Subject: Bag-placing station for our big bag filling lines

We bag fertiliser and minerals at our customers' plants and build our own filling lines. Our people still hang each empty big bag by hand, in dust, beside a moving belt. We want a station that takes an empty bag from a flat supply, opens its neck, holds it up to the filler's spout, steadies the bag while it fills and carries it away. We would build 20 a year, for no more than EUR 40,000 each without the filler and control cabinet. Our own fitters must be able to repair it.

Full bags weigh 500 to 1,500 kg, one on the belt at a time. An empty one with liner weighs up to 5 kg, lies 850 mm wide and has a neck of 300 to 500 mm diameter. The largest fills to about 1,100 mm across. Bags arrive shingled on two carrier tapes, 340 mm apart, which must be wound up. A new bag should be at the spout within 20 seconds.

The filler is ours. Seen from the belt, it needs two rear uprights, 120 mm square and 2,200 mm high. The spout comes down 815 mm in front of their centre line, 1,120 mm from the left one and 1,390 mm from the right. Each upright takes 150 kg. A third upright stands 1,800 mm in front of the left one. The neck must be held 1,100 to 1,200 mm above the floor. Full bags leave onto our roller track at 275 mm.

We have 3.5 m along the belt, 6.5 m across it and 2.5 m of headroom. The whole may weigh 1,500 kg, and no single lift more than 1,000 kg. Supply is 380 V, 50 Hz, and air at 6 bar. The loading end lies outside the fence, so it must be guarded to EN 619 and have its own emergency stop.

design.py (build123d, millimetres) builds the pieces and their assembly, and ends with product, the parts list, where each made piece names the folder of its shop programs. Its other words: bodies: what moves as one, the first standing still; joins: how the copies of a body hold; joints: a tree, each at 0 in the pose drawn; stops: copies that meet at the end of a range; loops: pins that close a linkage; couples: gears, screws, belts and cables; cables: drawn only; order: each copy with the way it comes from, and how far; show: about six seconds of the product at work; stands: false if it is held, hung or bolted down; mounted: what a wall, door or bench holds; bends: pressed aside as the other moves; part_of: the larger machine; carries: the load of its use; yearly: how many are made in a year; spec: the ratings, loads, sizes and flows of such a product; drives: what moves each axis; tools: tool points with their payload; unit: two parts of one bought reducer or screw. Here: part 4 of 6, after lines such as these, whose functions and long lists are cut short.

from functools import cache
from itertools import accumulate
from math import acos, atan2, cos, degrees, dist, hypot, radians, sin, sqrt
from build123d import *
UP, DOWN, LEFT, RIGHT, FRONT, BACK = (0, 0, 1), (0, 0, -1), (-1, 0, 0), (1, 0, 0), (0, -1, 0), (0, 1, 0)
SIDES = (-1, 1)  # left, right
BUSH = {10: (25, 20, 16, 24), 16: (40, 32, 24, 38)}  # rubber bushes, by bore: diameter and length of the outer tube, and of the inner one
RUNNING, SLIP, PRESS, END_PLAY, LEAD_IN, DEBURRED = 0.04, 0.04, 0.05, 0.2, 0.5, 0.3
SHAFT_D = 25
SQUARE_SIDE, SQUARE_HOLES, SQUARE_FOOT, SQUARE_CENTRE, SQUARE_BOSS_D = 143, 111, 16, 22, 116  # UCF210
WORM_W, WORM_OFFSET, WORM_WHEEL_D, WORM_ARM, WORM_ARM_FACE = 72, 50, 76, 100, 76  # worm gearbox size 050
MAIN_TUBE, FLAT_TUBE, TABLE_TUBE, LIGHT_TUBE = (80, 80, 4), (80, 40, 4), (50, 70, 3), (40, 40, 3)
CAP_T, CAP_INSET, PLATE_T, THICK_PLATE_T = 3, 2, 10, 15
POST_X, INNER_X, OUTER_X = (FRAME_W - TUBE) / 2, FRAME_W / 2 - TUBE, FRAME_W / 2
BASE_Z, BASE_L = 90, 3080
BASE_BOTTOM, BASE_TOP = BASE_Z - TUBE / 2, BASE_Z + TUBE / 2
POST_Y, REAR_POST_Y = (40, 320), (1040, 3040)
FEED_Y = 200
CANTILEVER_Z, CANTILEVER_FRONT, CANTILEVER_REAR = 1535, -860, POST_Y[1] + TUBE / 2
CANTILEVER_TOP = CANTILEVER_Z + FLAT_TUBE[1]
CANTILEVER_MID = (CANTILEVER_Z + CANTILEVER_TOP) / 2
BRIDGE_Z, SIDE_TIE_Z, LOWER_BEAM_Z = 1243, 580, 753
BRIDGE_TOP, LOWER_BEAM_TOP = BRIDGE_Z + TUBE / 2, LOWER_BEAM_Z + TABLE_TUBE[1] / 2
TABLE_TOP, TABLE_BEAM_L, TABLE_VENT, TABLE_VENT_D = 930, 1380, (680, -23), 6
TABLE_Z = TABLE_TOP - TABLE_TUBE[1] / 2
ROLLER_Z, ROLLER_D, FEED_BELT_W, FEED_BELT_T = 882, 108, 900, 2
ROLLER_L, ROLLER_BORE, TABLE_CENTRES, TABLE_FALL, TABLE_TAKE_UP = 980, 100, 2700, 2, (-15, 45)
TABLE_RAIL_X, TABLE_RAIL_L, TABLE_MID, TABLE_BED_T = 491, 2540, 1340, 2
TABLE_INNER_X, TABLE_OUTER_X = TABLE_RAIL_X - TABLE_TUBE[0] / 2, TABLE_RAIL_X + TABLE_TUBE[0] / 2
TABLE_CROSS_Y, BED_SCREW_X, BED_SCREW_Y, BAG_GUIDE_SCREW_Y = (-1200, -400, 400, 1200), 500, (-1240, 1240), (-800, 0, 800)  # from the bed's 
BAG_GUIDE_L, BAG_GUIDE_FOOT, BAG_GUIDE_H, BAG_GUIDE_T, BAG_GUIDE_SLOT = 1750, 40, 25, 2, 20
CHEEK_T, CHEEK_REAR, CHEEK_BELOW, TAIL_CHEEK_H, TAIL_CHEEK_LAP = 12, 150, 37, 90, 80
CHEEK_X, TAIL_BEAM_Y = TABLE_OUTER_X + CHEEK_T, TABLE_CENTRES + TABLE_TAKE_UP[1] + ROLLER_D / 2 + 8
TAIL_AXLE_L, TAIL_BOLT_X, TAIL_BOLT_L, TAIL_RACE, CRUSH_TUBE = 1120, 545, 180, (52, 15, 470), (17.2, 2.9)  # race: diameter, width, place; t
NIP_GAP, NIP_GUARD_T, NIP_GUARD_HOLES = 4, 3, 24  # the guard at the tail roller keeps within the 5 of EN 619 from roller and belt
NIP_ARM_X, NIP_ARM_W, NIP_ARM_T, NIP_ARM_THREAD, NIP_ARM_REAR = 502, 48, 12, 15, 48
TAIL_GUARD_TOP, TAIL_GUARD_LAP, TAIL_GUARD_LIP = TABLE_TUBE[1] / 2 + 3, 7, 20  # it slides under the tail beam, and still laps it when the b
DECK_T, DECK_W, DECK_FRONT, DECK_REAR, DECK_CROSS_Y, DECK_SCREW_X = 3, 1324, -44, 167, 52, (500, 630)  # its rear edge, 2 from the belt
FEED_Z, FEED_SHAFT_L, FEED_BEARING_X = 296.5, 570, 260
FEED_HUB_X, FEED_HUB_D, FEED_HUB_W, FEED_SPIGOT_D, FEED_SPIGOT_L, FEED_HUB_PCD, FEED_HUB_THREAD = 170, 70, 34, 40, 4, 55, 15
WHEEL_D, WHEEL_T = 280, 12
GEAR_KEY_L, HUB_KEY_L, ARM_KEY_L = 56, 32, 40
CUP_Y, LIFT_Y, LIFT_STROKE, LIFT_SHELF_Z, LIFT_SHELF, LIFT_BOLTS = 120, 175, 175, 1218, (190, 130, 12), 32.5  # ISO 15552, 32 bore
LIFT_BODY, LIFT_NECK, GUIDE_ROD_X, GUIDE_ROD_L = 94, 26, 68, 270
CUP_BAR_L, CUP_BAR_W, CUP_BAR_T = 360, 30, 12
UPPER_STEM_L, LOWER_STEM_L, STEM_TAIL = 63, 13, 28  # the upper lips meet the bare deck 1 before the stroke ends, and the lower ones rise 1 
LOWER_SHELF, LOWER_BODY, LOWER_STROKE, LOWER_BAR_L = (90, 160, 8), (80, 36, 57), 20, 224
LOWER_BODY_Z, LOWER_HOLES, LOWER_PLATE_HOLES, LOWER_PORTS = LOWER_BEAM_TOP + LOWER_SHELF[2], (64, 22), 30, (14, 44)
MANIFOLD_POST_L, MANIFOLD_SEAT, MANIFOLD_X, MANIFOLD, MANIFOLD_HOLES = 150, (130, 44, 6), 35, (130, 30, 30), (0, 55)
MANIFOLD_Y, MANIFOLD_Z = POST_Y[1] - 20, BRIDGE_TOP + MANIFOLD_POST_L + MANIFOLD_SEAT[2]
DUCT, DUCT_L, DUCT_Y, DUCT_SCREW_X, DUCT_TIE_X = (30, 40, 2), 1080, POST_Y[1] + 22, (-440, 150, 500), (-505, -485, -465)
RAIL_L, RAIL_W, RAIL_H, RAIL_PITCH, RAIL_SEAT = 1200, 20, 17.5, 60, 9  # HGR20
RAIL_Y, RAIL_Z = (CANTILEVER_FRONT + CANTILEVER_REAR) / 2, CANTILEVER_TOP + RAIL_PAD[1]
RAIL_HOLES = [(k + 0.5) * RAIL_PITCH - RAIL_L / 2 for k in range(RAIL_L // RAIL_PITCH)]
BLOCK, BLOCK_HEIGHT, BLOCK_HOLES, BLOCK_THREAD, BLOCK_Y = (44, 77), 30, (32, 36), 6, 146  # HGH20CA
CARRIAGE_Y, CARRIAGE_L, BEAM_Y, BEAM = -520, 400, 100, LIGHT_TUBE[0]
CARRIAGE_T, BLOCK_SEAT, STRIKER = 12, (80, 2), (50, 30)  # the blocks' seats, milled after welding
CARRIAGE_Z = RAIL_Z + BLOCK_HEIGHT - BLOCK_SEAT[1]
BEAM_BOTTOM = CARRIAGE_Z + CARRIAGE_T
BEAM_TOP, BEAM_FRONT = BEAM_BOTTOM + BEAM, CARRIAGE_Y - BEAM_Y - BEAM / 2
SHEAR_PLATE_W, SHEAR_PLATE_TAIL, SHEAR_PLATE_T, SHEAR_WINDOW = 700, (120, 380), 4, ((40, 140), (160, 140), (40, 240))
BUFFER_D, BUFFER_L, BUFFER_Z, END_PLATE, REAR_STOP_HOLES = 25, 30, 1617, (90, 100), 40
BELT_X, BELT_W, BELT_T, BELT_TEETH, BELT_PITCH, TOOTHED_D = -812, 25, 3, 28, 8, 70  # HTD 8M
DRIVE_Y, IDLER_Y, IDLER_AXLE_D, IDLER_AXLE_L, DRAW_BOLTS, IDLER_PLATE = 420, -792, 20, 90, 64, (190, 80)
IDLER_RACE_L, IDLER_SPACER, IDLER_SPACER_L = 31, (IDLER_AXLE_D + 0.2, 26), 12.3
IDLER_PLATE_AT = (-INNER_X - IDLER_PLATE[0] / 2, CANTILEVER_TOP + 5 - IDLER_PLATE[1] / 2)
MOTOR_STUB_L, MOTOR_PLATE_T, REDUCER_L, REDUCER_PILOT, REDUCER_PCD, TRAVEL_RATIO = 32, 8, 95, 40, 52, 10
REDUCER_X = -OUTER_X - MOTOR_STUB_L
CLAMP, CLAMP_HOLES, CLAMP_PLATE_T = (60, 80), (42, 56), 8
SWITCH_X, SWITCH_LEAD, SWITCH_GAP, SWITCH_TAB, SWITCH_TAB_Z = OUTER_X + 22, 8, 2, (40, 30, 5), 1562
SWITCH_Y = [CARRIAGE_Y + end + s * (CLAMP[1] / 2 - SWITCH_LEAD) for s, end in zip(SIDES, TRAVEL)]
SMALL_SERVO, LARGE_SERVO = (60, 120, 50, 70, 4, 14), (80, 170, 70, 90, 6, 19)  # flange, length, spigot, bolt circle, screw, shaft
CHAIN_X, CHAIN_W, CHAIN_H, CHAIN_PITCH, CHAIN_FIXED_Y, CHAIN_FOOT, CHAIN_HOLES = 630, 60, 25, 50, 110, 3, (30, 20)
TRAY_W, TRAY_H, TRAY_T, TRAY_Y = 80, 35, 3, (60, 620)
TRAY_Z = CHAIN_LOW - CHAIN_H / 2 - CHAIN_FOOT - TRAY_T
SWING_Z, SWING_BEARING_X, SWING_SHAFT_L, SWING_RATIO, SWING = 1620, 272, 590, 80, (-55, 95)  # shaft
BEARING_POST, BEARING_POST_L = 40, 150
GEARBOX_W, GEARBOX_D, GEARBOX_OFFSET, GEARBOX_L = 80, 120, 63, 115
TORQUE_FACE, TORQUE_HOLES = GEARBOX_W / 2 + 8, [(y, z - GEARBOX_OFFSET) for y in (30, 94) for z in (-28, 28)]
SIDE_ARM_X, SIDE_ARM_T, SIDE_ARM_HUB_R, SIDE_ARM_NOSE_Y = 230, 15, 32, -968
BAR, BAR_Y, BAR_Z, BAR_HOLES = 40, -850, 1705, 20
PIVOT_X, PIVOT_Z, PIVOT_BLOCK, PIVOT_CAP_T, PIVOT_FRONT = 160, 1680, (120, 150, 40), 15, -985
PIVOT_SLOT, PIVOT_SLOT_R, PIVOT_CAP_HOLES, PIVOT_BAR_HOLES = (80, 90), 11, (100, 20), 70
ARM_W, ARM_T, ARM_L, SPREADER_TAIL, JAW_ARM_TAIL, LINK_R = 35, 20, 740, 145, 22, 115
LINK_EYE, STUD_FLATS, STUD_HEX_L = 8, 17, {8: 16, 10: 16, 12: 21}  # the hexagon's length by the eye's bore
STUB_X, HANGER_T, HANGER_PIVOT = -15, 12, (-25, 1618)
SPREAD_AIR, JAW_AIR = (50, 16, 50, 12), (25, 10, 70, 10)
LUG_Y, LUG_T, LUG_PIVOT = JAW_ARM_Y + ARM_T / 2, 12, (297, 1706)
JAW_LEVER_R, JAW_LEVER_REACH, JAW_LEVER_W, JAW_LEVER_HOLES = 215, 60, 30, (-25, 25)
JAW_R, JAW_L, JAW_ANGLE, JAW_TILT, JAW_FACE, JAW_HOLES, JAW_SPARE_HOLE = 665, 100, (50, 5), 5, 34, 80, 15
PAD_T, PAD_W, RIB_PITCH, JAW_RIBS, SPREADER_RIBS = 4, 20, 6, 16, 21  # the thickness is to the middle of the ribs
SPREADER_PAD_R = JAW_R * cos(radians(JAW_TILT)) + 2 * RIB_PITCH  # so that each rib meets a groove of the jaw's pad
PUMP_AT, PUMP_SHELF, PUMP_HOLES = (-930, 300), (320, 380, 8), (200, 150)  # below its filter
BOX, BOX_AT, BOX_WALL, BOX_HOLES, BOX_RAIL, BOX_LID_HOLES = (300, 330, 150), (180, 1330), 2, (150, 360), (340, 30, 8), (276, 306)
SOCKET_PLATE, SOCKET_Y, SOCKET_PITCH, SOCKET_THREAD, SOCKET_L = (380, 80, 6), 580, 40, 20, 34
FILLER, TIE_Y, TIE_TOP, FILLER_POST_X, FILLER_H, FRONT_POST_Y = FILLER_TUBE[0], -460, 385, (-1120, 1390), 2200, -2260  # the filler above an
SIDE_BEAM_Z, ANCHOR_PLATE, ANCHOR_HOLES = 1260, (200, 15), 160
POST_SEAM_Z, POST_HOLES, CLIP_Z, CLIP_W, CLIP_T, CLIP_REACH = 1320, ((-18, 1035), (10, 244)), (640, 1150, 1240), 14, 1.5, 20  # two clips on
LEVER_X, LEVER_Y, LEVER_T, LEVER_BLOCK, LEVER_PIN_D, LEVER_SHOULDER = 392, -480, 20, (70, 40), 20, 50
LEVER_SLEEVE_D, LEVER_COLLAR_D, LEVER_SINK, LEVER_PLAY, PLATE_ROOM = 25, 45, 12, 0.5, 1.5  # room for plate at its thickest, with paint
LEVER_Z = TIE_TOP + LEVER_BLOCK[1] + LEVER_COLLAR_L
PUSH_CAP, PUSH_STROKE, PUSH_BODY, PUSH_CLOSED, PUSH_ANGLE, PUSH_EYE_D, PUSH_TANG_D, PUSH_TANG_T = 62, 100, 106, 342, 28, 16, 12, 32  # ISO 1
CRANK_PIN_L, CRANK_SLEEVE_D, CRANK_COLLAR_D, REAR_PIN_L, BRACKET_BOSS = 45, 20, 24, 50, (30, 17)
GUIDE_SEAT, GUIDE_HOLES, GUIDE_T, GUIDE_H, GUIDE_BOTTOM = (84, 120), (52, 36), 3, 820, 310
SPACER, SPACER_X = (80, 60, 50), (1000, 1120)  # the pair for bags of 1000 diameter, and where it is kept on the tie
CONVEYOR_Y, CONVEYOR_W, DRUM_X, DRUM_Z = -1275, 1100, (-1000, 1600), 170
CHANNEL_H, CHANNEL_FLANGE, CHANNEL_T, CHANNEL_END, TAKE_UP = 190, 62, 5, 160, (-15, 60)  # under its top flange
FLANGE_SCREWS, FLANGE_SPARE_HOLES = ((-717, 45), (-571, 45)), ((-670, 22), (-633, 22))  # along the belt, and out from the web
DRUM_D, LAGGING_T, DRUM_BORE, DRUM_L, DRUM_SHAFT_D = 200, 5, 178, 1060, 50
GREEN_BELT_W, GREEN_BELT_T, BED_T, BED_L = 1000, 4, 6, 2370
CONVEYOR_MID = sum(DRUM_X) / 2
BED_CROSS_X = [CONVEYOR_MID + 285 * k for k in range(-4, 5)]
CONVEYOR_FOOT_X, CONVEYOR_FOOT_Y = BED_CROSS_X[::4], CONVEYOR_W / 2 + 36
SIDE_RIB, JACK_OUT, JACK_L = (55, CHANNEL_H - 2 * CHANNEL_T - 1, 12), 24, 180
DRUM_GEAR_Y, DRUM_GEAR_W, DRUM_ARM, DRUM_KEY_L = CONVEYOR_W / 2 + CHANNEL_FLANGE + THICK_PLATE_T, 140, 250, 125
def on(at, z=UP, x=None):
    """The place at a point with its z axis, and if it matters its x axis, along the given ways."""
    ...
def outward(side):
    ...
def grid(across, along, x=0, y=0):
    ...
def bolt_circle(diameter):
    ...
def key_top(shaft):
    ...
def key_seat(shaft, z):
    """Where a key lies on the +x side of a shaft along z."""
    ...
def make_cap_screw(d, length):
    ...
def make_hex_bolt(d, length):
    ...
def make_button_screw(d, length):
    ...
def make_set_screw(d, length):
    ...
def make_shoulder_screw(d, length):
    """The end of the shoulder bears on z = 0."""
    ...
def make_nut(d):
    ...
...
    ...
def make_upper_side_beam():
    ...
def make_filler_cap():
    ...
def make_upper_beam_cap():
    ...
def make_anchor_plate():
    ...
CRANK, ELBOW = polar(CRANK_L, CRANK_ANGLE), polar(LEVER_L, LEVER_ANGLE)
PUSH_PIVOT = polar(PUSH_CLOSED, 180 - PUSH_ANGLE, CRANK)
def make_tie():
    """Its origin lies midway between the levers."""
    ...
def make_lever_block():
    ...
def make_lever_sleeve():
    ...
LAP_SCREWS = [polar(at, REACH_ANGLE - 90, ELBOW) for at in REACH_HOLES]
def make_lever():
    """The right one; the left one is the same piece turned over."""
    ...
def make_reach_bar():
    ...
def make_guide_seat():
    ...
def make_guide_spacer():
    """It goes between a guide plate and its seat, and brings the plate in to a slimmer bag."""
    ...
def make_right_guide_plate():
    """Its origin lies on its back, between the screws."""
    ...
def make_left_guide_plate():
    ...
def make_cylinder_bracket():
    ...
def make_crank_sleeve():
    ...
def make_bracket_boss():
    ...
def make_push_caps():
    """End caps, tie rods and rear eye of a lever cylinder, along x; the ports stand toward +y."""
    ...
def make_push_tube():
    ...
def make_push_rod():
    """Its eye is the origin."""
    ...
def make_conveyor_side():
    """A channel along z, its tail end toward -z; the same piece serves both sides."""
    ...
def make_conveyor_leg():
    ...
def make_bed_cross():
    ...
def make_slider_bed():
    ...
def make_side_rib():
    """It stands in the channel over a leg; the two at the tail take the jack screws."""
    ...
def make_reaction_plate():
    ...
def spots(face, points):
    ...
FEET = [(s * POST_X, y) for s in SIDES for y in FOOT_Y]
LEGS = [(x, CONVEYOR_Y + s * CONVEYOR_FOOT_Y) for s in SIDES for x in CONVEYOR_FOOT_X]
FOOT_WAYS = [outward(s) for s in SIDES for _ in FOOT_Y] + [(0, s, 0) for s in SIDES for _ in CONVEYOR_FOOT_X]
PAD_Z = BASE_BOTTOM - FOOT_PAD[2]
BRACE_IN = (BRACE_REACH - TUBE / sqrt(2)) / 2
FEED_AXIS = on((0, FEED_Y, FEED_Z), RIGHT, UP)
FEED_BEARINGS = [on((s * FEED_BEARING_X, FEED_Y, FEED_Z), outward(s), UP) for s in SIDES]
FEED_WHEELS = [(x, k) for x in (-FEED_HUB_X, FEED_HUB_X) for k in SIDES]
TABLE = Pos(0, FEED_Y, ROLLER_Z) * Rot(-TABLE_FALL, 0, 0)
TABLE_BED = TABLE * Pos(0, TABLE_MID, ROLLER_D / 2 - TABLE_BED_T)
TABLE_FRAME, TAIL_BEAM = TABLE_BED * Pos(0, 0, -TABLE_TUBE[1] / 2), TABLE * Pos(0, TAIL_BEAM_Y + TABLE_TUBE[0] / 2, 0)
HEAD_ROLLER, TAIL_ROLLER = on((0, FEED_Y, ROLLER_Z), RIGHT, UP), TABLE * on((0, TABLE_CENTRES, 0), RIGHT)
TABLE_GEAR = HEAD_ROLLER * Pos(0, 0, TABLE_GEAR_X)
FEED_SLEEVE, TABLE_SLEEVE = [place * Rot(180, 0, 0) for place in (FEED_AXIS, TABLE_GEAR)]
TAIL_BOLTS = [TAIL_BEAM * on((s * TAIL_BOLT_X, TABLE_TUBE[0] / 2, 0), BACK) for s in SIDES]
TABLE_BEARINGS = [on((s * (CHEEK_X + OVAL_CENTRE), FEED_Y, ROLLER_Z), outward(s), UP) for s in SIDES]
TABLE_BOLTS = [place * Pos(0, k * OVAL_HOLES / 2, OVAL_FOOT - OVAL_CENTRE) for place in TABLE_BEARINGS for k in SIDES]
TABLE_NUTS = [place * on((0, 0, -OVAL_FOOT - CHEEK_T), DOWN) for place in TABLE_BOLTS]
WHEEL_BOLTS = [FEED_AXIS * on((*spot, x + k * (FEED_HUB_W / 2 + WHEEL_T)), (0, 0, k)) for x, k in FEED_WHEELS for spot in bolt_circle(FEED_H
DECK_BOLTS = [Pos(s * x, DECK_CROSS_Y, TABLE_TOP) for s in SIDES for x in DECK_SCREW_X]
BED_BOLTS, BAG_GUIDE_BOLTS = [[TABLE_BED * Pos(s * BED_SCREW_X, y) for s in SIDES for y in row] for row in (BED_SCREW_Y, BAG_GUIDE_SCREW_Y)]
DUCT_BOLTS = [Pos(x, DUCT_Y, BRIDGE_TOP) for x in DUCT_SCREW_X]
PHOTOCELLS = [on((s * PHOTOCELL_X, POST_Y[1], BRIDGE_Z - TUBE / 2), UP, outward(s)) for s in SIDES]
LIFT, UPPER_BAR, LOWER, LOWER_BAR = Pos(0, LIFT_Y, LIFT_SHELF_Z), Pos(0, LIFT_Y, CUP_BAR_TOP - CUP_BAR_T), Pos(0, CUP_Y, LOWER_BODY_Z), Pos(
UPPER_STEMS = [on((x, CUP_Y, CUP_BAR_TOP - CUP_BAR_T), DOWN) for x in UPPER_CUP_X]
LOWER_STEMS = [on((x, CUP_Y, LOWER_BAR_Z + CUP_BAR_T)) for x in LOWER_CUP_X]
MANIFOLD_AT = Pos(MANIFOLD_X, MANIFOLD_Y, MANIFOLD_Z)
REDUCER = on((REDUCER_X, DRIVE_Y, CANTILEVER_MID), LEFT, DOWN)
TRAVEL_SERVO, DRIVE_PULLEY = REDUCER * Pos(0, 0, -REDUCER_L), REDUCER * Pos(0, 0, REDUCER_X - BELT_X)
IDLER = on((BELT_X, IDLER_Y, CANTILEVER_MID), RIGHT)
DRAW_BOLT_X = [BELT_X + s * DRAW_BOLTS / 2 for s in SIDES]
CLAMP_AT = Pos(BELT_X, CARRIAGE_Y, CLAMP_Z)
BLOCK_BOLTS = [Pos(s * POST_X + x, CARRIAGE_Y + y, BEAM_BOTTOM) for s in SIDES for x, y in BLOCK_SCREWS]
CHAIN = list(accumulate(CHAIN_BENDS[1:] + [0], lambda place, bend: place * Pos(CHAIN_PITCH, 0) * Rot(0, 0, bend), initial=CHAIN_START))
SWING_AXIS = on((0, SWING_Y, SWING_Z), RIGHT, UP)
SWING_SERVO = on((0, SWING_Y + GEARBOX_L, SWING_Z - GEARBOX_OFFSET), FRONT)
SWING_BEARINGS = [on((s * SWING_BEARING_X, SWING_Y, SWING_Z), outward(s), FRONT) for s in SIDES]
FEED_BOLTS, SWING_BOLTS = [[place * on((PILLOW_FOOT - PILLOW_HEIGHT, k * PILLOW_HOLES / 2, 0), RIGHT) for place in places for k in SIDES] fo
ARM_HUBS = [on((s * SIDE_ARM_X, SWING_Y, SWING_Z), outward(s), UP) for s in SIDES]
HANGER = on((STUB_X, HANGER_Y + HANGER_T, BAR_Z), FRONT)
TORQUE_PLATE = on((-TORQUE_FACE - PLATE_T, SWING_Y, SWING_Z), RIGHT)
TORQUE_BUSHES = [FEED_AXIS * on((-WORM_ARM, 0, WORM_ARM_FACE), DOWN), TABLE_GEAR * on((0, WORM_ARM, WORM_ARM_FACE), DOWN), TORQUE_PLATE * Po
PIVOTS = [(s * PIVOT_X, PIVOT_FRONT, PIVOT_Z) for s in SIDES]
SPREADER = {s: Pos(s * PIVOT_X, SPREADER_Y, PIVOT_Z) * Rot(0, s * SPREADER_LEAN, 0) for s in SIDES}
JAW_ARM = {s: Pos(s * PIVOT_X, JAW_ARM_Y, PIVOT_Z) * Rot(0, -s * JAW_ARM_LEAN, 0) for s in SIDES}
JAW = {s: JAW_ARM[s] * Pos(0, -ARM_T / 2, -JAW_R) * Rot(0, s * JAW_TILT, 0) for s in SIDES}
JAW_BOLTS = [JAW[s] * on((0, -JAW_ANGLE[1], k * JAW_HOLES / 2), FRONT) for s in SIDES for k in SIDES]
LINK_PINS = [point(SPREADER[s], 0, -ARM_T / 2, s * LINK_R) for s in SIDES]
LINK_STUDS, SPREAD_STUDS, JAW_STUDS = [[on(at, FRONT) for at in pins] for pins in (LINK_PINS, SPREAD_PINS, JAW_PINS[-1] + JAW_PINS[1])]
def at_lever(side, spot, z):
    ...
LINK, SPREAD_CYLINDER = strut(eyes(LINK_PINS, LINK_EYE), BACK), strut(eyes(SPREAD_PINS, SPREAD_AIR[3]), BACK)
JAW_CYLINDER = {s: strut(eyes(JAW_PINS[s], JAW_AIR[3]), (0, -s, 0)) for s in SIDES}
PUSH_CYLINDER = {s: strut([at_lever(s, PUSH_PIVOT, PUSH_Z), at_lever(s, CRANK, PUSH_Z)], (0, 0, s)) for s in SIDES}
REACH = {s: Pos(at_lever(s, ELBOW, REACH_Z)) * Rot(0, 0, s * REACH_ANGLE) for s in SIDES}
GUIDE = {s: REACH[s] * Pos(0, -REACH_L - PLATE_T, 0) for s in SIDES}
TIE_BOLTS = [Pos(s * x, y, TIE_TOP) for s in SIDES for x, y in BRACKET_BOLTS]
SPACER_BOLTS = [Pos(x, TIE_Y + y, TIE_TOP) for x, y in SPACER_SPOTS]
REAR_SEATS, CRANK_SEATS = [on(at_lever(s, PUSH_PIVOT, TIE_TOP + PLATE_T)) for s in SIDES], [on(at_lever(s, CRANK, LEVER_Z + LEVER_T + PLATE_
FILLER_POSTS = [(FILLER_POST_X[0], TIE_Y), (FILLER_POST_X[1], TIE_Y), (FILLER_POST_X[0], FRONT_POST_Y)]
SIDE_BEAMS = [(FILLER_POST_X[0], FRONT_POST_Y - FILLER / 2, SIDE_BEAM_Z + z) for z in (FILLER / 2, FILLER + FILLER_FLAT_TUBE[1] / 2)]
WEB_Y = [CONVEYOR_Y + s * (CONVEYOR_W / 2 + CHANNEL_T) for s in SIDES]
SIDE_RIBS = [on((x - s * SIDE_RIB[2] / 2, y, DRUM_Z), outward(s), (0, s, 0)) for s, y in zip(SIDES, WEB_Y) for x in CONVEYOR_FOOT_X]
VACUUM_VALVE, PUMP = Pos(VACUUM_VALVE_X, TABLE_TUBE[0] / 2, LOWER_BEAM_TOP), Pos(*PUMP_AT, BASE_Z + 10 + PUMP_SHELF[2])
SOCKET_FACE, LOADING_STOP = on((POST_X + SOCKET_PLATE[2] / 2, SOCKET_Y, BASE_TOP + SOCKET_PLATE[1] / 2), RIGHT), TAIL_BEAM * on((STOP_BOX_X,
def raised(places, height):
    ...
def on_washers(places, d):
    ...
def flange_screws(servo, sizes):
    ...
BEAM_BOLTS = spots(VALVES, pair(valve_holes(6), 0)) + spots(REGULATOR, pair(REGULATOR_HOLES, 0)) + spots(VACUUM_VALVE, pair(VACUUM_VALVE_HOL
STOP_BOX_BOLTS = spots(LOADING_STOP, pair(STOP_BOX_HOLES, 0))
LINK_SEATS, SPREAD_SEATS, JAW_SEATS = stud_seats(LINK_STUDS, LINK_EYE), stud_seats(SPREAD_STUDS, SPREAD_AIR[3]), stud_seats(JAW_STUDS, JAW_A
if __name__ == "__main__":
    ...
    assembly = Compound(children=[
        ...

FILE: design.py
        *[Location((s * POST_X, y, BASE_TOP)) * make_rear_post() for s in SIDES for y in REAR_POST_Y],  # Rear post
        *[Location((s * POST_X, CANTILEVER_FRONT, CANTILEVER_MID)) * make_cantilever() for s in SIDES],  # Cantilever
        *[on((s * POST_X, -BRACE_IN, CANTILEVER_Z - BRACE_IN), (0, -1, 1), (0, 1, 1)) * make_brace() for s in SIDES],  # Brace
        Location((0, POST_Y[1], BRIDGE_Z)) * make_bridge(),  # Bridge-1
        *[Location((s * POST_X, sum(POST_Y) / 2, BRIDGE_Z)) * make_post_tie() for s in SIDES],  # Post tie
        *[Location((s * POST_X, (POST_Y[1] + REAR_POST_Y[0]) / 2, SIDE_TIE_Z)) * make_side_tie() for s in SIDES],  # Side tie
        Location((0, TABLE_TUBE[0] / 2, LOWER_BEAM_Z)) * make_lower_beam(),  # Lower beam-1
        Location((0, -TABLE_TUBE[0] / 2, TABLE_Z)) * make_table_beam(),  # Table beam-1
        Location((0, DECK_CROSS_Y, TABLE_TOP - LIGHT_TUBE[1] / 2)) * make_deck_cross(),  # Deck cross-1
        *[on((s * (CHEEK_X - CHEEK_T / 2) - CHEEK_T / 2, FEED_Y, ROLLER_Z), RIGHT) * make_head_cheek() for s in SIDES],  # Head cheek
        *[TABLE_FRAME * on((s * TABLE_RAIL_X, 0, 0), UP, outward(s)) * make_table_rail() for s in SIDES],  # Table rail
        *[TABLE_FRAME * Pos(0, y) * make_table_cross() for y in TABLE_CROSS_Y],  # Table cross
        *[TABLE_FRAME * on((s * TABLE_OUTER_X, REAR_POST_Y[0] - FEED_Y - TABLE_MID, 0), outward(s)) * make_table_stub() for s in SIDES],  # Table stub
        *[TAIL_ROLLER * Pos(0, 0, s * (CHEEK_X - CHEEK_T / 2) - CHEEK_T / 2) * make_tail_cheek() for s in SIDES],  # Tail cheek
        TAIL_BEAM * make_tail_beam(),  # Tail beam-1
        *[place * make_crush_tube() for place in raised(TAIL_BOLTS, -TABLE_TUBE[0] / 2)],  # Crush tube
        *[on((s * POST_X, y, BASE_Z), way) * make_tube_cap() for y, way in ((0, FRONT), (BASE_L, BACK)) for s in SIDES],  # Tube cap
        *[Location((s * POST_X, y, TABLE_TOP - CAP_T)) * make_tube_cap() for s in SIDES for y in REAR_POST_Y],  # Tube cap
        *[on((s * TABLE_BEAM_L / 2, -TABLE_TUBE[0] / 2, TABLE_Z), outward(s)) * make_table_cap() for s in SIDES],  # Table cap
        *[TABLE_FRAME * on((s * TABLE_RAIL_X, k * TABLE_RAIL_L / 2, 0), (0, k, 0)) * make_table_cap() for s in SIDES for k in SIDES],  # Table cap
        *[on((s * POST_X, CANTILEVER_REAR, CANTILEVER_MID), BACK) * make_cantilever_cap() for s in SIDES],  # Cantilever cap
        *[Location((x, y, PAD_Z)) * make_foot_pad() for x, y in FEET + LEGS],  # Foot pad
        *[on((x, y, 0), UP, way) * make_levelling_foot() for (x, y), way in zip(FEET + LEGS, FOOT_WAYS)],  # Levelling foot
        *[on((x, y, PAD_Z), DOWN) * make_nut(16) for x, y in FEET + LEGS],  # Foot nut
        *[Location((s * POST_X, RAIL_Y, CANTILEVER_TOP)) * make_rail_pad() for s in SIDES],  # Rail pad
        on((POST_X, CANTILEVER_FRONT, CANTILEVER_MID), FRONT) * make_end_plate(),  # End plate-1
        on((IDLER_PLATE_AT[0], CANTILEVER_FRONT, IDLER_PLATE_AT[1]), FRONT) * make_idler_plate(),  # Idler plate-1
        on((-OUTER_X, POST_Y[1], MOTOR_STUB_Z), LEFT) * make_motor_stub(),  # Motor stub-1
        on((REDUCER_X - MOTOR_PLATE_T, DRIVE_Y, CANTILEVER_MID), RIGHT) * make_motor_plate(),  # Motor plate-1
        *[Location((OUTER_X, y, SWITCH_TAB_Z)) * make_switch_tab() for y in SWITCH_Y],  # Switch tab
        on((TRAY_X, TRAY_Y[1], TRAY_Z), FRONT) * make_chain_tray(),  # Chain tray-1
        *[on((OUTER_X, BOX_AT[0], BOX_AT[1] + s * BOX_HOLES[1] / 2), RIGHT) * make_box_rail() for s in SIDES],  # Box rail
        SOCKET_FACE * Pos(0, 0, -SOCKET_PLATE[2]) * make_socket_plate(),  # Socket plate-1
        PUMP * Pos(0, 0, -PUMP_SHELF[2]) * make_pump_shelf(),  # Pump shelf-1
        FEED_AXIS * Pos(-WORM_ARM, 0, WORM_ARM_FACE) * make_torque_lug(),  # Torque lug-1
        *[Location((s * FEED_BEARING_X, FEED_Y, BASE_TOP)) * make_bearing_stand() for s in SIDES],  # Bearing stand
        *[Location((s * FEED_BEARING_X, FEED_Y, BEARING_SEAT_Z - THICK_PLATE_T)) * make_bearing_seat() for s in SIDES],  # Bearing seat
        LIFT * make_lift_shelf(),  # Lift shelf-1
        LOWER * Pos(0, 0, -LOWER_SHELF[2]) * make_lower_shelf(),  # Lower shelf-1
        Location((0, MANIFOLD_Y, BRIDGE_TOP)) * make_manifold_post(),  # Manifold post-1
        MANIFOLD_AT * Pos(0, 0, -MANIFOLD_SEAT[2]) * make_manifold_seat(),  # Manifold seat-1
        *[place * make_rivet_nut(5) for place in BEAM_BOLTS],  # Beam rivet nut
        *[place * make_rivet_nut(6) for place in DECK_BOLTS],  # Deck rivet nut
        *[place * make_rivet_nut(6) for place in BED_BOLTS],  # Bed rivet nut
        *[place * make_rivet_nut(6) for place in BAG_GUIDE_BOLTS],  # Bag guide rivet nut
        *[place * make_rivet_nut(6) for place in DUCT_BOLTS],  # Duct rivet nut
        *[place * make_rivet_nut(5) for place in STOP_BOX_BOLTS],  # Stop box rivet nut
        *[place * Rot(180, 0, 0) * make_rivet_nut(8) for place in PHOTOCELLS],  # Photocell rivet nut

        FEED_AXIS * make_feed_shaft(),  # Feed shaft-1
        FEED_AXIS * key_seat(SHAFT_D, 0) * make_key(SHAFT_D, GEAR_KEY_L),  # Feed gear key-1
        *[FEED_AXIS * key_seat(SHAFT_D, z) * make_key(SHAFT_D, length) for z, length in FEED_KEYS[1:]],  # Feed hub key
        FEED_AXIS * make_worm_gearmotor(FEED_MOTOR, 180),  # Feed gearmotor-1
        FEED_SLEEVE * make_output_sleeve(SHAFT_D, WORM_W, WORM_WHEEL_D),  # Feed gear output-1
        FEED_SLEEVE * sleeve_screw(SHAFT_D, WORM_W) * make_set_screw(6, 8),  # Feed gear set screw-1
        *[place * make_rubber_bush(10) for place in TORQUE_BUSHES],  # Torque bush
        *[place * make_bush_core(10) for place in TORQUE_BUSHES],  # Torque bush core
        *[place * make_cap_screw(10, 35) for place in raised(TORQUE_BUSHES, BUSH[10][3])],  # Torque screw
        *[FEED_AXIS * Pos(0, 0, s * FEED_HUB_X) * make_feed_hub() for s in SIDES],  # Feed hub
        *[FEED_AXIS * on((key_top(SHAFT_D) + 16, 0, s * FEED_HUB_X), RIGHT) * make_set_screw(6, 16) for s in SIDES],  # Hub set screw
        *[FEED_AXIS * Pos(0, 0, x + (k * (FEED_HUB_W + WHEEL_T) - WHEEL_T) / 2) * make_feed_wheel() for x, k in FEED_WHEELS],  # Feed wheel
        *[place * make_washer(6) for place in WHEEL_BOLTS],  # Wheel washer

        *[place * make_cap_screw(6, 25) for place in on_washers(WHEEL_BOLTS, 6)],  # Wheel screw
        *[place * make_pillow_block() for place in FEED_BEARINGS],  # Feed bearing
        *[place * make_inner_ring(SHAFT_D) for place in FEED_BEARINGS],  # Feed bearing ring
        *[place * ring_screw(SHAFT_D) * make_set_screw(6, 6) for place in FEED_BEARINGS],  # Feed ring screw
        *[place * make_washer(10) for place in FEED_BOLTS],  # Feed bearing washer
        *[place * make_cap_screw(10, 30) for place in on_washers(FEED_BOLTS, 10)],  # Feed bearing screw
        HEAD_ROLLER * make_table_shaft(),  # Table shaft-1
        *[on((0, FEED_Y, ROLLER_Z), outward(s)) * make_drum_shell(ROLLER_D, ROLLER_BORE, ROLLER_L) for s in SIDES],  # Roller shell
        *[HEAD_ROLLER * Pos(0, 0, z) * make_drum_disc(ROLLER_BORE, SHAFT_D) for z in disc_places(ROLLER_L)],  # Roller disc
        TABLE_GEAR * key_seat(SHAFT_D, 0) * make_key(SHAFT_D, GEAR_KEY_L),  # Table gear key-1
        TABLE_GEAR * make_worm_gearmotor(TABLE_MOTOR, 90),  # Table gearmotor-1
        TABLE_SLEEVE * make_output_sleeve(SHAFT_D, WORM_W, WORM_WHEEL_D),  # Table gear output-1
        TABLE_SLEEVE * sleeve_screw(SHAFT_D, WORM_W) * make_set_screw(6, 8),  # Table gear set screw-1
        *[place * make_oval_housing() for place in TABLE_BEARINGS],  # Table bearing
        *[place * make_inner_ring(SHAFT_D) for place in TABLE_BEARINGS],  # Table bearing ring
        *[place * ring_screw(SHAFT_D) * make_set_screw(6, 6) for place in TABLE_BEARINGS],  # Table ring screw
        *[place * make_washer(12) for place in TABLE_BOLTS],  # Table bearing washer
        *[place * make_hex_bolt(12, 45) for place in on_washers(TABLE_BOLTS, 12)],  # Table bearing screw
        *[place * make_washer(12) for place in TABLE_NUTS],  # Table nut washer
        *[place * make_lock_nut(12) for place in on_washers(TABLE_NUTS, 12)],  # Table bearing nut
        TAIL_ROLLER * make_tail_roller(),  # Tail roller-1
        TAIL_ROLLER * make_tail_axle(),  # Tail axle-1
        *[TAIL_ROLLER * Pos(0, 0, s * NIP_ARM_X - NIP_ARM_T / 2) * make_nip_guard_arm() for s in SIDES],  # Nip guard arm
        *[TAIL_ROLLER * on((0, SHAFT_D / 2 + 12, s * NIP_ARM_X), BACK) * make_set_screw(6, 12) for s in SIDES],  # Nip guard set screw
        TAIL_ROLLER * make_nip_guard(),  # Nip guard-1
        *[place * make_button_screw(6, 16) for place in spots(TAIL_ROLLER * on((-NIP_FACE - NIP_GUARD_T, 0, 0), LEFT), NIP_SCREWS)],  # Nip guard screw
        TAIL_ROLLER * make_tail_guard(),  # Tail guard-1
        *[place * make_button_screw(6, 16) for place in spots(TAIL_ROLLER * on((0, -TAIL_GUARD_TOP - NIP_GUARD_T, 0), FRONT), TAIL_GUARD_SCREWS)],  # Tail guard screw
        *[place * make_washer(10) for place in TAIL_BOLTS],  # Tail washer
        *[place * make_hex_bolt(10, TAIL_BOLT_L) for place in on_washers(TAIL_BOLTS, 10)],  # Tail bolt
        *[place * on((0, 0, -TABLE_TUBE[0]), DOWN) * make_nut(10) for place in TAIL_BOLTS],  # Tail nut
        TABLE_BED * make_table_bed(),  # Table bed-1
        *[place * make_button_screw(6, 12) for place in raised(BED_BOLTS, TABLE_BED_T)],  # Bed screw
        Location((0, 0, TABLE_TOP)) * make_deck(),  # Deck-1
        *[place * make_button_screw(6, 12) for place in raised(DECK_BOLTS, DECK_T)],  # Deck screw
        *[TABLE_BED * on((s * BED_SCREW_X, 0, TABLE_BED_T), (0, -s, 0), outward(s)) * make_bag_guide() for s in SIDES],  # Bag guide
        *[place * make_button_screw(6, 16) for place in raised(BAG_GUIDE_BOLTS, TABLE_BED_T + BAG_GUIDE_T)],  # Bag guide screw
        TABLE * on((0, 0, 0), RIGHT) * make_feed_belt(),  # Feed belt-1

        LIFT * Pos(0, 0, LIFT_SHELF[2]) * make_lift_cylinder(),  # Lift cylinder-1
        LIFT * Pos(0, 0, LIFT_SHELF[2]) * make_lift_rod(),  # Lift rod-1
        *[LIFT * on((x, y, 0), DOWN) * make_cap_screw(6, 25) for x, y in grid(LIFT_BOLTS, LIFT_BOLTS)],  # Lift screw
        *[LIFT * Pos(s * GUIDE_ROD_X, 0) * make_arm_sleeve() for s in SIDES],  # Guide sleeve
        UPPER_BAR * make_upper_cup_bar(),  # Upper cup bar-1
        UPPER_BAR * Rot(180, 0, 0) * make_nut(10),  # Lift rod nut-1
        *[UPPER_BAR * Pos(s * GUIDE_ROD_X, 0, CUP_BAR_T) * make_guide_rod() for s in SIDES],  # Guide rod
        *[UPPER_BAR * on((s * GUIDE_ROD_X, 0, 0), DOWN) * make_cap_screw(8, 25) for s in SIDES],  # Guide rod screw
        *[place * make_cup_stem(UPPER_STEM_L) for place in UPPER_STEMS],  # Upper cup stem
        *[place * Pos(0, 0, UPPER_STEM_L) * make_suction_cup() for place in UPPER_STEMS],  # Upper cup
        LOWER * make_lower_cylinder(),  # Lower cylinder-1
        LOWER * make_lower_slide(),  # Lower slide-1
        *[LOWER * on((x, y, -LOWER_SHELF[2]), DOWN) * make_cap_screw(5, 16) for x, y in grid(*LOWER_HOLES)],  # Lower cylinder screw
        LOWER_BAR * make_lower_cup_bar(),  # Lower cup bar-1
        *[LOWER_BAR * Pos(s * LOWER_PLATE_HOLES / 2, s * 8, CUP_BAR_T) * make_cap_screw(5, 20) for s in SIDES],  # Lower bar screw
        *[place * make_cup_stem(LOWER_STEM_L) for place in LOWER_STEMS],  # Lower cup stem
        *[place * Pos(0, 0, LOWER_STEM_L) * make_suction_cup() for place in LOWER_STEMS],  # Lower cup
        MANIFOLD_AT * make_vacuum_manifold(),  # Vacuum manifold-1
        *[MANIFOLD_AT * Pos(x, 0, MANIFOLD[2]) * make_cap_screw(5, 35) for x in MANIFOLD_HOLES],  # Manifold screw
        Location((0, DUCT_Y, BRIDGE_TOP)) * make_cable_duct(),  # Cable duct-1
        *[place * make_button_screw(6, 12) for place in raised(DUCT_BOLTS, DUCT[2])],  # Duct screw
        *[place * make_photocell() for place in PHOTOCELLS],  # Photocell

        *[Location((s * POST_X, RAIL_Y, RAIL_Z)) * make_linear_rail() for s in SIDES],  # Linear rail
        *[Location((s * POST_X, RAIL_Y + y, RAIL_Z + RAIL_SEAT)) * make_cap_screw(5, 16) for s in SIDES for y in RAIL_HOLES],  # Rail screw
        *[Location((s * POST_X, CARRIAGE_Y + k * BLOCK_Y, RAIL_Z)) * make_guide_block() for k in SIDES for s in SIDES],  # Guide block
        *[on((s * POST_X, CANTILEVER_REAR + 2 * PLATE_T, CANTILEVER_MID), FRONT) * make_rear_stop() for s in SIDES],  # Rear stop
        *[on((s * POST_X + k * REAR_STOP_HOLES / 2, CANTILEVER_REAR + 2 * PLATE_T, CANTILEVER_MID), BACK) * make_cap_screw(8, 20) for s in SIDES for k in SIDES],  # Rear stop screw
        *[on((s * POST_X, CANTILEVER_FRONT, BUFFER_Z), BACK) * make_buffer() for s in SIDES],  # Buffer
        *[on((s * POST_X, CANTILEVER_REAR + PLATE_T, BUFFER_Z), FRONT) * make_buffer() for s in SIDES],  # Buffer
        *[Location((SWITCH_X, y, CARRIAGE_Z - SWITCH_GAP)) * make_limit_switch() for y in SWITCH_Y],  # Limit switch
        *[on((SWITCH_X, y, z), way) * make_nut(12) for z, way in ((SWITCH_TAB_Z + SWITCH_TAB[2], UP), (SWITCH_TAB_Z, DOWN)) for y in SWITCH_Y],  # Switch nut
        *[on((s * POST_X, CARRIAGE_Y, CARRIAGE_Z), UP, outward(s)) * make_carriage_plate() for s in SIDES],  # Carriage plate
        *[on((s * POST_X, CARRIAGE_Y + k * (CARRIAGE_L / 2 - PLATE_T), CARRIAGE_Z + CARRIAGE_T / 2), (0, k, 0)) * make_striker() for k in SIDES for s in SIDES],  # Striker
        *[place * make_washer(5) for place in BLOCK_BOLTS],  # Block washer
        *[place * make_cap_screw(5, 16) for place in on_washers(BLOCK_BOLTS, 5)],  # Block screw
        *[Location((0, CARRIAGE_Y + k * BEAM_Y, BEAM_BOTTOM + BEAM / 2)) * make_carriage_beam() for k in SIDES],  # Carriage beam
        *[on((s * CARRIAGE_BEAM_X, CARRIAGE_Y + k * BEAM_Y, BEAM_BOTTOM + BEAM / 2), outward(s)) * make_beam_cap() for s in SIDES for k in SIDES],  # Beam cap
        Location((0, CARRIAGE_Y, BEAM_BOTTOM - SHEAR_PLATE_T)) * make_shear_plate(),  # Shear plate-1
        *[Location((s * SWING_BEARING_X, BEAM_FRONT - BEARING_POST / 2, SWING_Z)) * make_bearing_post() for s in SIDES],  # Bearing post
        on(TORQUE_BUSHES[2].position, LEFT, DOWN) * make_torque_lug(),  # Torque lug-2
        Location((0, 0, BEAM_TOP)) * make_valve_plate(),  # Valve plate-1
        REDUCER * make_travel_reducer(),  # Travel reducer-1
        REDUCER * make_reducer_input(),  # Travel reducer input-1
        REDUCER * make_reducer_output(),  # Travel reducer output-1
        *[REDUCER * Pos(x, y, MOTOR_PLATE_T) * make_cap_screw(5, 16) for x, y in bolt_circle(REDUCER_PCD)],  # Reducer screw
        TRAVEL_SERVO * make_servo(*SMALL_SERVO),  # Travel servo-1
        TRAVEL_SERVO * make_servo_rotor(*SMALL_SERVO),  # Travel rotor-1
        *[place * make_cap_screw(4, 16) for place in flange_screws(TRAVEL_SERVO, SMALL_SERVO)],  # Travel servo screw
        REDUCER * key_seat(14, PULLEY_KEY_Z) * make_key(14, PULLEY_KEY_L),  # Pulley key-1
        DRIVE_PULLEY * make_drive_pulley(),  # Drive pulley-1
        DRIVE_PULLEY * on((SLIP / 2 - 7 - 20, 0, 0), LEFT) * make_set_screw(5, 20),  # Drive pulley screw-1
        IDLER * make_idler_axle(),  # Idler axle-1
        IDLER * make_idler_pulley(),  # Idler pulley-1
        IDLER * make_idler_race(),  # Idler race-1
        *[IDLER * on((0, 0, s * IDLER_RACE_L / 2), (0, 0, s)) * make_idler_spacer() for s in SIDES],  # Idler spacer
        *[on((x, CANTILEVER_FRONT - PLATE_T, CANTILEVER_MID), FRONT) * make_hex_bolt(8, 100) for x in DRAW_BOLT_X],  # Draw bolt
        *[on((x, CANTILEVER_FRONT, CANTILEVER_MID), BACK) * make_nut(8) for x in DRAW_BOLT_X],  # Draw nut
        on((BELT_X, 0, CANTILEVER_MID), RIGHT) * make_travel_belt(),  # Travel belt-1
        CLAMP_AT * Pos(0, 0, BELT_T) * make_clamp_block(),  # Clamp block-1
        CLAMP_AT * Pos(0, 0, -CLAMP_PLATE_T) * make_clamp_plate(),  # Clamp plate-1
        *[Location((x, y, BEAM_BOTTOM)) * make_cap_screw(6, 45) for x, y in grid(*CLAMP_HOLES, BELT_X, CARRIAGE_Y)],  # Clamp screw
        CHAIN[0] * make_chain_end(-1),  # Fixed chain end-1
        *[place * make_chain_link() for place in CHAIN[:-1]],  # Chain link
        CHAIN[-1] * make_chain_end(1),  # Moving chain end-1
        *[on((CHAIN_X + s * CHAIN_HOLES[1] / 2, CHAIN_FIXED_Y - CHAIN_HOLES[0], TRAY_Z), DOWN) * make_cap_screw(5, 8) for s in SIDES],  # Fixed chain screw
        *[on((CHAIN_X + s * CHAIN_HOLES[1] / 2, CHAIN_END_Y - CHAIN_HOLES[0], BEAM_TOP), DOWN) * make_cap_screw(5, 12) for s in SIDES],  # Moving chain screw

        SWING_AXIS * make_swing_shaft(),  # Swing shaft-1
        SWING_AXIS * key_seat(SHAFT_D, 0) * make_key(SHAFT_D, GEAR_KEY_L),  # Swing gear key-1
        *[SWING_AXIS * key_seat(SHAFT_D, z) * make_key(SHAFT_D, length) for z, length in SWING_KEYS[1:]],  # Side arm key
        SWING_AXIS * make_swing_gearbox(),  # Swing gearbox-1
        SWING_AXIS * make_gearbox_input(),  # Swing gear input-1
        SWING_AXIS * make_output_sleeve(SHAFT_D, GEARBOX_W, 100),  # Swing gear output-1
        SWING_AXIS * sleeve_screw(SHAFT_D, GEARBOX_W) * make_set_screw(6, 8),  # Swing gear set screw-1
        SWING_SERVO * make_servo(*LARGE_SERVO),  # Swing servo-1
        SWING_SERVO * make_servo_rotor(*LARGE_SERVO),  # Swing rotor-1
        *[place * make_cap_screw(6, 20) for place in flange_screws(SWING_SERVO, LARGE_SERVO)],  # Swing servo screw
        TORQUE_PLATE * make_torque_plate(),  # Torque plate-1
        *[TORQUE_PLATE * on((y, z, 0), DOWN) * make_cap_screw(8, 25) for y, z in TORQUE_HOLES],  # Gearbox screw
        *[place * make_pillow_block() for place in SWING_BEARINGS],  # Swing bearing
        *[place * make_inner_ring(SHAFT_D) for place in SWING_BEARINGS],  # Swing bearing ring
        *[place * ring_screw(SHAFT_D) * make_set_screw(6, 6) for place in SWING_BEARINGS],  # Swing ring screw
        *[place * make_washer(10) for place in SWING_BOLTS],  # Swing bearing washer
        *[place * make_cap_screw(10, 35) for place in on_washers(SWING_BOLTS, 10)],  # Swing bearing screw
        *[SWING_AXIS * Pos(0, 0, s * SIDE_ARM_MID - SIDE_ARM_T / 2) * make_side_arm() for s in SIDES],  # Side arm
        *[place * make_arm_hub() for place in ARM_HUBS],  # Arm hub
        *[place * on(((SLIP - SHAFT_D) / 2 - 12, 0, ARM_HUB_SCREW_Z), LEFT) * make_set_screw(6, 12) for place in ARM_HUBS],  # Side arm set screw
        *[on((s * (SIDE_ARM_X + SIDE_ARM_T), LUG_Y, LUG_PIVOT[1]), BACK, outward(s)) * make_cylinder_lug() for s in SIDES],  # Cylinder lug
        Location((0, BAR_Y, BAR_Z)) * make_cross_bar(),  # Cross bar-1
        *[on((s * (SIDE_ARM_X + SIDE_ARM_T), BAR_Y + y, BAR_Z + z), outward(s)) * make_cap_screw(8, 35) for s in SIDES for y, z in BAR_END_HOLES],  # Cross bar screw
        on((STUB_X, BAR_Y - BAR / 2, BAR_Z), FRONT) * make_hanger_stub(),  # Hanger stub-1
        *[on((STUB_X + x, BAR_Y + BAR / 2, BAR_Z + z), BACK) * make_cap_screw(8, 60) for x, z in BAR_END_HOLES],  # Stub screw
        HANGER * make_hanger(),  # Hanger-1
        *[HANGER * Pos(x, y, HANGER_T) * make_cap_screw(8, 30) for x, y in BAR_END_HOLES],  # Hanger screw
        *[Location(at) * make_pivot_block() for at in PIVOTS],  # Pivot block
        *[Location((x, BAR_Y, BAR_Z + BAR / 2)) * make_cap_screw(8, 60) for x in BAR_BLOCK_SCREWS],  # Pivot block screw
        *[on(at, BACK) * make_pivot_pin() for at in PIVOTS],  # Pivot pin
        *[on(at, FRONT) * make_pivot_cap() for at in PIVOTS],  # Pivot cap
        *[on(at, FRONT) * Pos(x, y, PIVOT_CAP_T - CAP_SINK) * make_cap_screw(6, 25) for at in PIVOTS for x, y in grid(*PIVOT_CAP_HOLES)],  # Pivot cap screw
        *[SPREADER[s] * make_spreader_arm() for s in SIDES],  # Spreader arm
        *[SPREADER[s] * on((0, -ARM_T / 2, 0), BACK) * make_arm_sleeve() for s in SIDES],  # Spreader sleeve
        *[SPREADER[s] * on((s * ARM_W / 2, -s * PAD_W / 2, -SPREADER_PAD_R), (0, s, 0), UP) * make_pad(SPREADER_RIBS) for s in SIDES],  # Spreader pad
        *[JAW_ARM[s] * on((0, 0, 0), UP, outward(s)) * make_jaw_arm() for s in SIDES],  # Jaw arm
        *[JAW_ARM[s] * on((0, ARM_T / 2, 0), FRONT) * make_arm_sleeve() for s in SIDES],  # Jaw sleeve
        *[JAW_ARM[s] * on((0, ARM_T / 2, -JAW_LEVER_R), BACK, outward(s)) * make_jaw_lever() for s in SIDES],  # Jaw lever
        *[JAW_ARM[s] * on((0, ARM_T / 2 + LUG_T, z - JAW_LEVER_R), BACK) * make_cap_screw(6, 30) for s in SIDES for z in JAW_LEVER_HOLES],  # Jaw lever screw
        *[JAW[s] * on((-s * JAW_FACE, 0, 0), (0, 0, -s), outward(s)) * make_jaw() for s in SIDES],  # Jaw
        *[JAW[s] * on((-s * JAW_FACE, (1 + s) * PAD_W / 2 - JAW_ANGLE[0], 0), (0, -s, 0), UP) * make_pad(JAW_RIBS) for s in SIDES],  # Jaw pad
        *[place * make_washer(6) for place in JAW_BOLTS],  # Jaw washer
        *[place * make_cap_screw(6, 20) for place in on_washers(JAW_BOLTS, 6)],  # Jaw screw
        *[place * make_eye_stud(LINK_EYE) for place in LINK_STUDS],  # Eye stud
        *[place * make_washer(6) for place in LINK_SEATS],  # Eye washer
        *[place * make_lock_nut(6) for place in on_washers(LINK_SEATS, 6)],  # Eye nut
        *[place * make_eye_stud(SPREAD_AIR[3]) for place in SPREAD_STUDS],  # Spread eye stud
        *[place * make_washer(8) for place in SPREAD_SEATS],  # Spread eye washer
        *[place * make_lock_nut(8) for place in on_washers(SPREAD_SEATS, 8)],  # Spread eye nut
        *[place * make_eye_stud(JAW_AIR[3]) for place in JAW_STUDS],  # Jaw eye stud
        *[place * make_washer(8) for place in JAW_SEATS],  # Jaw eye washer
        *[place * make_lock_nut(8) for place in on_washers(JAW_SEATS, 8)],  # Jaw eye nut
        LINK[0] * on((dist(*LINK_PINS) / 2, 0, 0), RIGHT) * make_link_rod(),  # Link rod-1
        *[place * make_rod_end() for place in (LINK[0] * Rot(0, 0, 180), LINK[1])],  # Rod end
        *[place * on((-ROD_END_L, 0, 0), LEFT) * make_nut(8) for place in (LINK[0] * Rot(0, 0, 180), LINK[1])],  # Link nut
        SPREAD_CYLINDER[0] * make_round_barrel(*SPREAD_AIR),  # Spread cylinder-1
        SPREAD_CYLINDER[1] * make_round_rod(*SPREAD_AIR),  # Spread rod-1
        *[JAW_CYLINDER[s][0] * make_round_barrel(*JAW_AIR) for s in SIDES],  # Jaw cylinder
        *[JAW_CYLINDER[s][1] * make_round_rod(*JAW_AIR) for s in SIDES],  # Jaw rod

        *[Location((x, y, 0)) * make_anchor_plate() for x, y in FILLER_POSTS],  # Anchor plate
        Location((*FILLER_POSTS[0], ANCHOR_PLATE[1])) * make_left_filler_post(),  # Left filler post-1
        Location((*FILLER_POSTS[1], ANCHOR_PLATE[1])) * make_right_filler_post(),  # Right filler post-1
        Location((*FILLER_POSTS[1], POST_SEAM_Z)) * make_upper_filler_post(),  # Upper filler post-1
        Location((*FILLER_POSTS[2], ANCHOR_PLATE[1])) * make_front_filler_post(),  # Front filler post-1
        Location((0, TIE_Y, TIE_TOP - FILLER / 2)) * make_tie(),  # Tie-1
        Location(SIDE_BEAMS[0]) * make_side_beam(),  # Side beam-1
        Location(SIDE_BEAMS[1]) * make_upper_side_beam(),  # Upper side beam-1
        *[Location((x, y, FILLER_H)) * make_filler_cap() for x, y in FILLER_POSTS[:2]],  # Filler cap
        on(SIDE_BEAMS[0], FRONT) * make_filler_cap(),  # Filler cap-3
        on(SIDE_BEAMS[1], FRONT) * make_upper_beam_cap(),  # Upper beam cap-1
        *[Location(at_lever(s, (0, 0), TIE_TOP)) * make_lever_block() for s in SIDES],  # Lever block
        *[Location(at_lever(s, (0, 0), TIE_TOP + LEVER_BLOCK[1] - LEVER_SINK)) * make_shoulder_screw(LEVER_PIN_D, LEVER_SHOULDER) for s in SIDES],  # Lever pin
        *[Location(at_lever(s, (0, 0), LEVER_Z)) * make_lever_sleeve() for s in SIDES],  # Lever sleeve
        *[on(at_lever(s, (0, 0), LEVER_Z + (1 - s) * LEVER_T / 2), (0, 0, s), outward(s)) * make_lever() for s in SIDES],  # Lever
        *[REACH[s] * Rot(0, 0, -90) * make_reach_bar() for s in SIDES],  # Reach bar
        *[Location(at_lever(s, spot, LEVER_Z + LEVER_T)) * make_cap_screw(10, 40) for s in SIDES for spot in LAP_SCREWS],  # Lap screw
        *[GUIDE[s] * on((0, PLATE_T, 0), FRONT) * make_guide_seat() for s in SIDES],  # Guide seat
        GUIDE[-1] * make_left_guide_plate(),  # Left guide plate-1
        GUIDE[1] * make_right_guide_plate(),  # Right guide plate-1
        *[GUIDE[s] * on((x, -GUIDE_T, z), FRONT) * make_button_screw(8, 12) for s in SIDES for x, z in grid(*GUIDE_HOLES)],  # Guide plate screw
        *[Location((x, TIE_Y, TIE_TOP)) * make_guide_spacer() for x in SPACER_X],  # Guide spacer
        *[place * make_rivet_nut(8) for place in SPACER_BOLTS],  # Spacer rivet nut
        *[place * make_button_screw(8, 60) for place in raised(SPACER_BOLTS, SPACER[2])],  # Spacer screw

        *[Location(at_lever(s, (PUSH_PIVOT[0], TIE_Y - LEVER_Y), TIE_TOP)) * make_cylinder_bracket() for s in SIDES],  # Cylinder bracket
        *[place * make_rivet_nut(10) for place in TIE_BOLTS],  # Tie rivet nut
        *[place * make_hex_bolt(10, 25) for place in raised(TIE_BOLTS, PLATE_T)],  # Bracket bolt
        *[place * make_bracket_boss() for place in REAR_SEATS],  # Bracket boss
        *[place * make_shoulder_screw(PUSH_TANG_D, REAR_PIN_L) for place in REAR_SEATS],  # Rear pin
        *[place * on((0, 0, -PLATE_T), DOWN) * make_nut(10) for place in REAR_SEATS],  # Rear pin nut
        *[Location(at_lever(s, CRANK, LEVER_Z)) * make_crank_sleeve() for s in SIDES],  # Crank sleeve
        *[place * Rot(180, 0, 0) * make_shoulder_screw(PUSH_EYE_D, CRANK_PIN_L) for place in CRANK_SEATS],  # Crank pin
        *[place * make_washer(12) for place in CRANK_SEATS],  # Crank pin washer
        *[place * make_lock_nut(12) for place in on_washers(CRANK_SEATS, 12)],  # Crank pin nut
        *[PUSH_CYLINDER[s][0] * make_push_caps() for s in SIDES],  # Lever cylinder
        *[PUSH_CYLINDER[s][0] * make_push_tube() for s in SIDES],  # Lever cylinder tube
        *[PUSH_CYLINDER[s][1] * make_push_rod() for s in SIDES],  # Lever rod

        *[on((CONVEYOR_MID, CONVEYOR_Y + s * CONVEYOR_W / 2, DRUM_Z), RIGHT, (0, s, 0)) * make_conveyor_side() for s in SIDES],  # Conveyor side
        *[Location((x, CONVEYOR_Y + CONVEYOR_W / 2 + y, DRUM_Z + CHANNEL_H / 2)) * make_hex_bolt(8, 12) for x, y in FLANGE_SCREWS],  # Flange screw
        *[Location((x, y, BASE_BOTTOM)) * make_conveyor_leg() for x, y in LEGS],  # Conveyor leg
        *[Location((x, CONVEYOR_Y, DRUM_Z + DRUM_D / 2 - BED_T - TABLE_TUBE[1] / 2)) * make_bed_cross() for x in BED_CROSS_X],  # Bed cross
        Location((CONVEYOR_MID, CONVEYOR_Y, DRUM_Z + DRUM_D / 2 - BED_T)) * make_slider_bed(),  # Slider bed-1
        *[place * make_side_rib() for place in SIDE_RIBS],  # Side rib
        *[on((DRUM_X[0] + SQUARE_BOSS_D / 2 + JACK_L, y + s * JACK_OUT, DRUM_Z), RIGHT) * make_hex_bolt(12, JACK_L) for s, y in zip(SIDES, WEB_Y)],  # Jack screw
        *[on((CONVEYOR_FOOT_X[0] + SIDE_RIB[2] / 2, y + s * JACK_OUT, DRUM_Z), RIGHT) * make_nut(12) for s, y in zip(SIDES, WEB_Y)],  # Jack nut
        on((DRUM_X[1] - DRUM_ARM, CONVEYOR_Y - DRUM_GEAR_Y + THICK_PLATE_T, DRUM_Z), FRONT) * make_reaction_plate(),  # Reaction plate-1
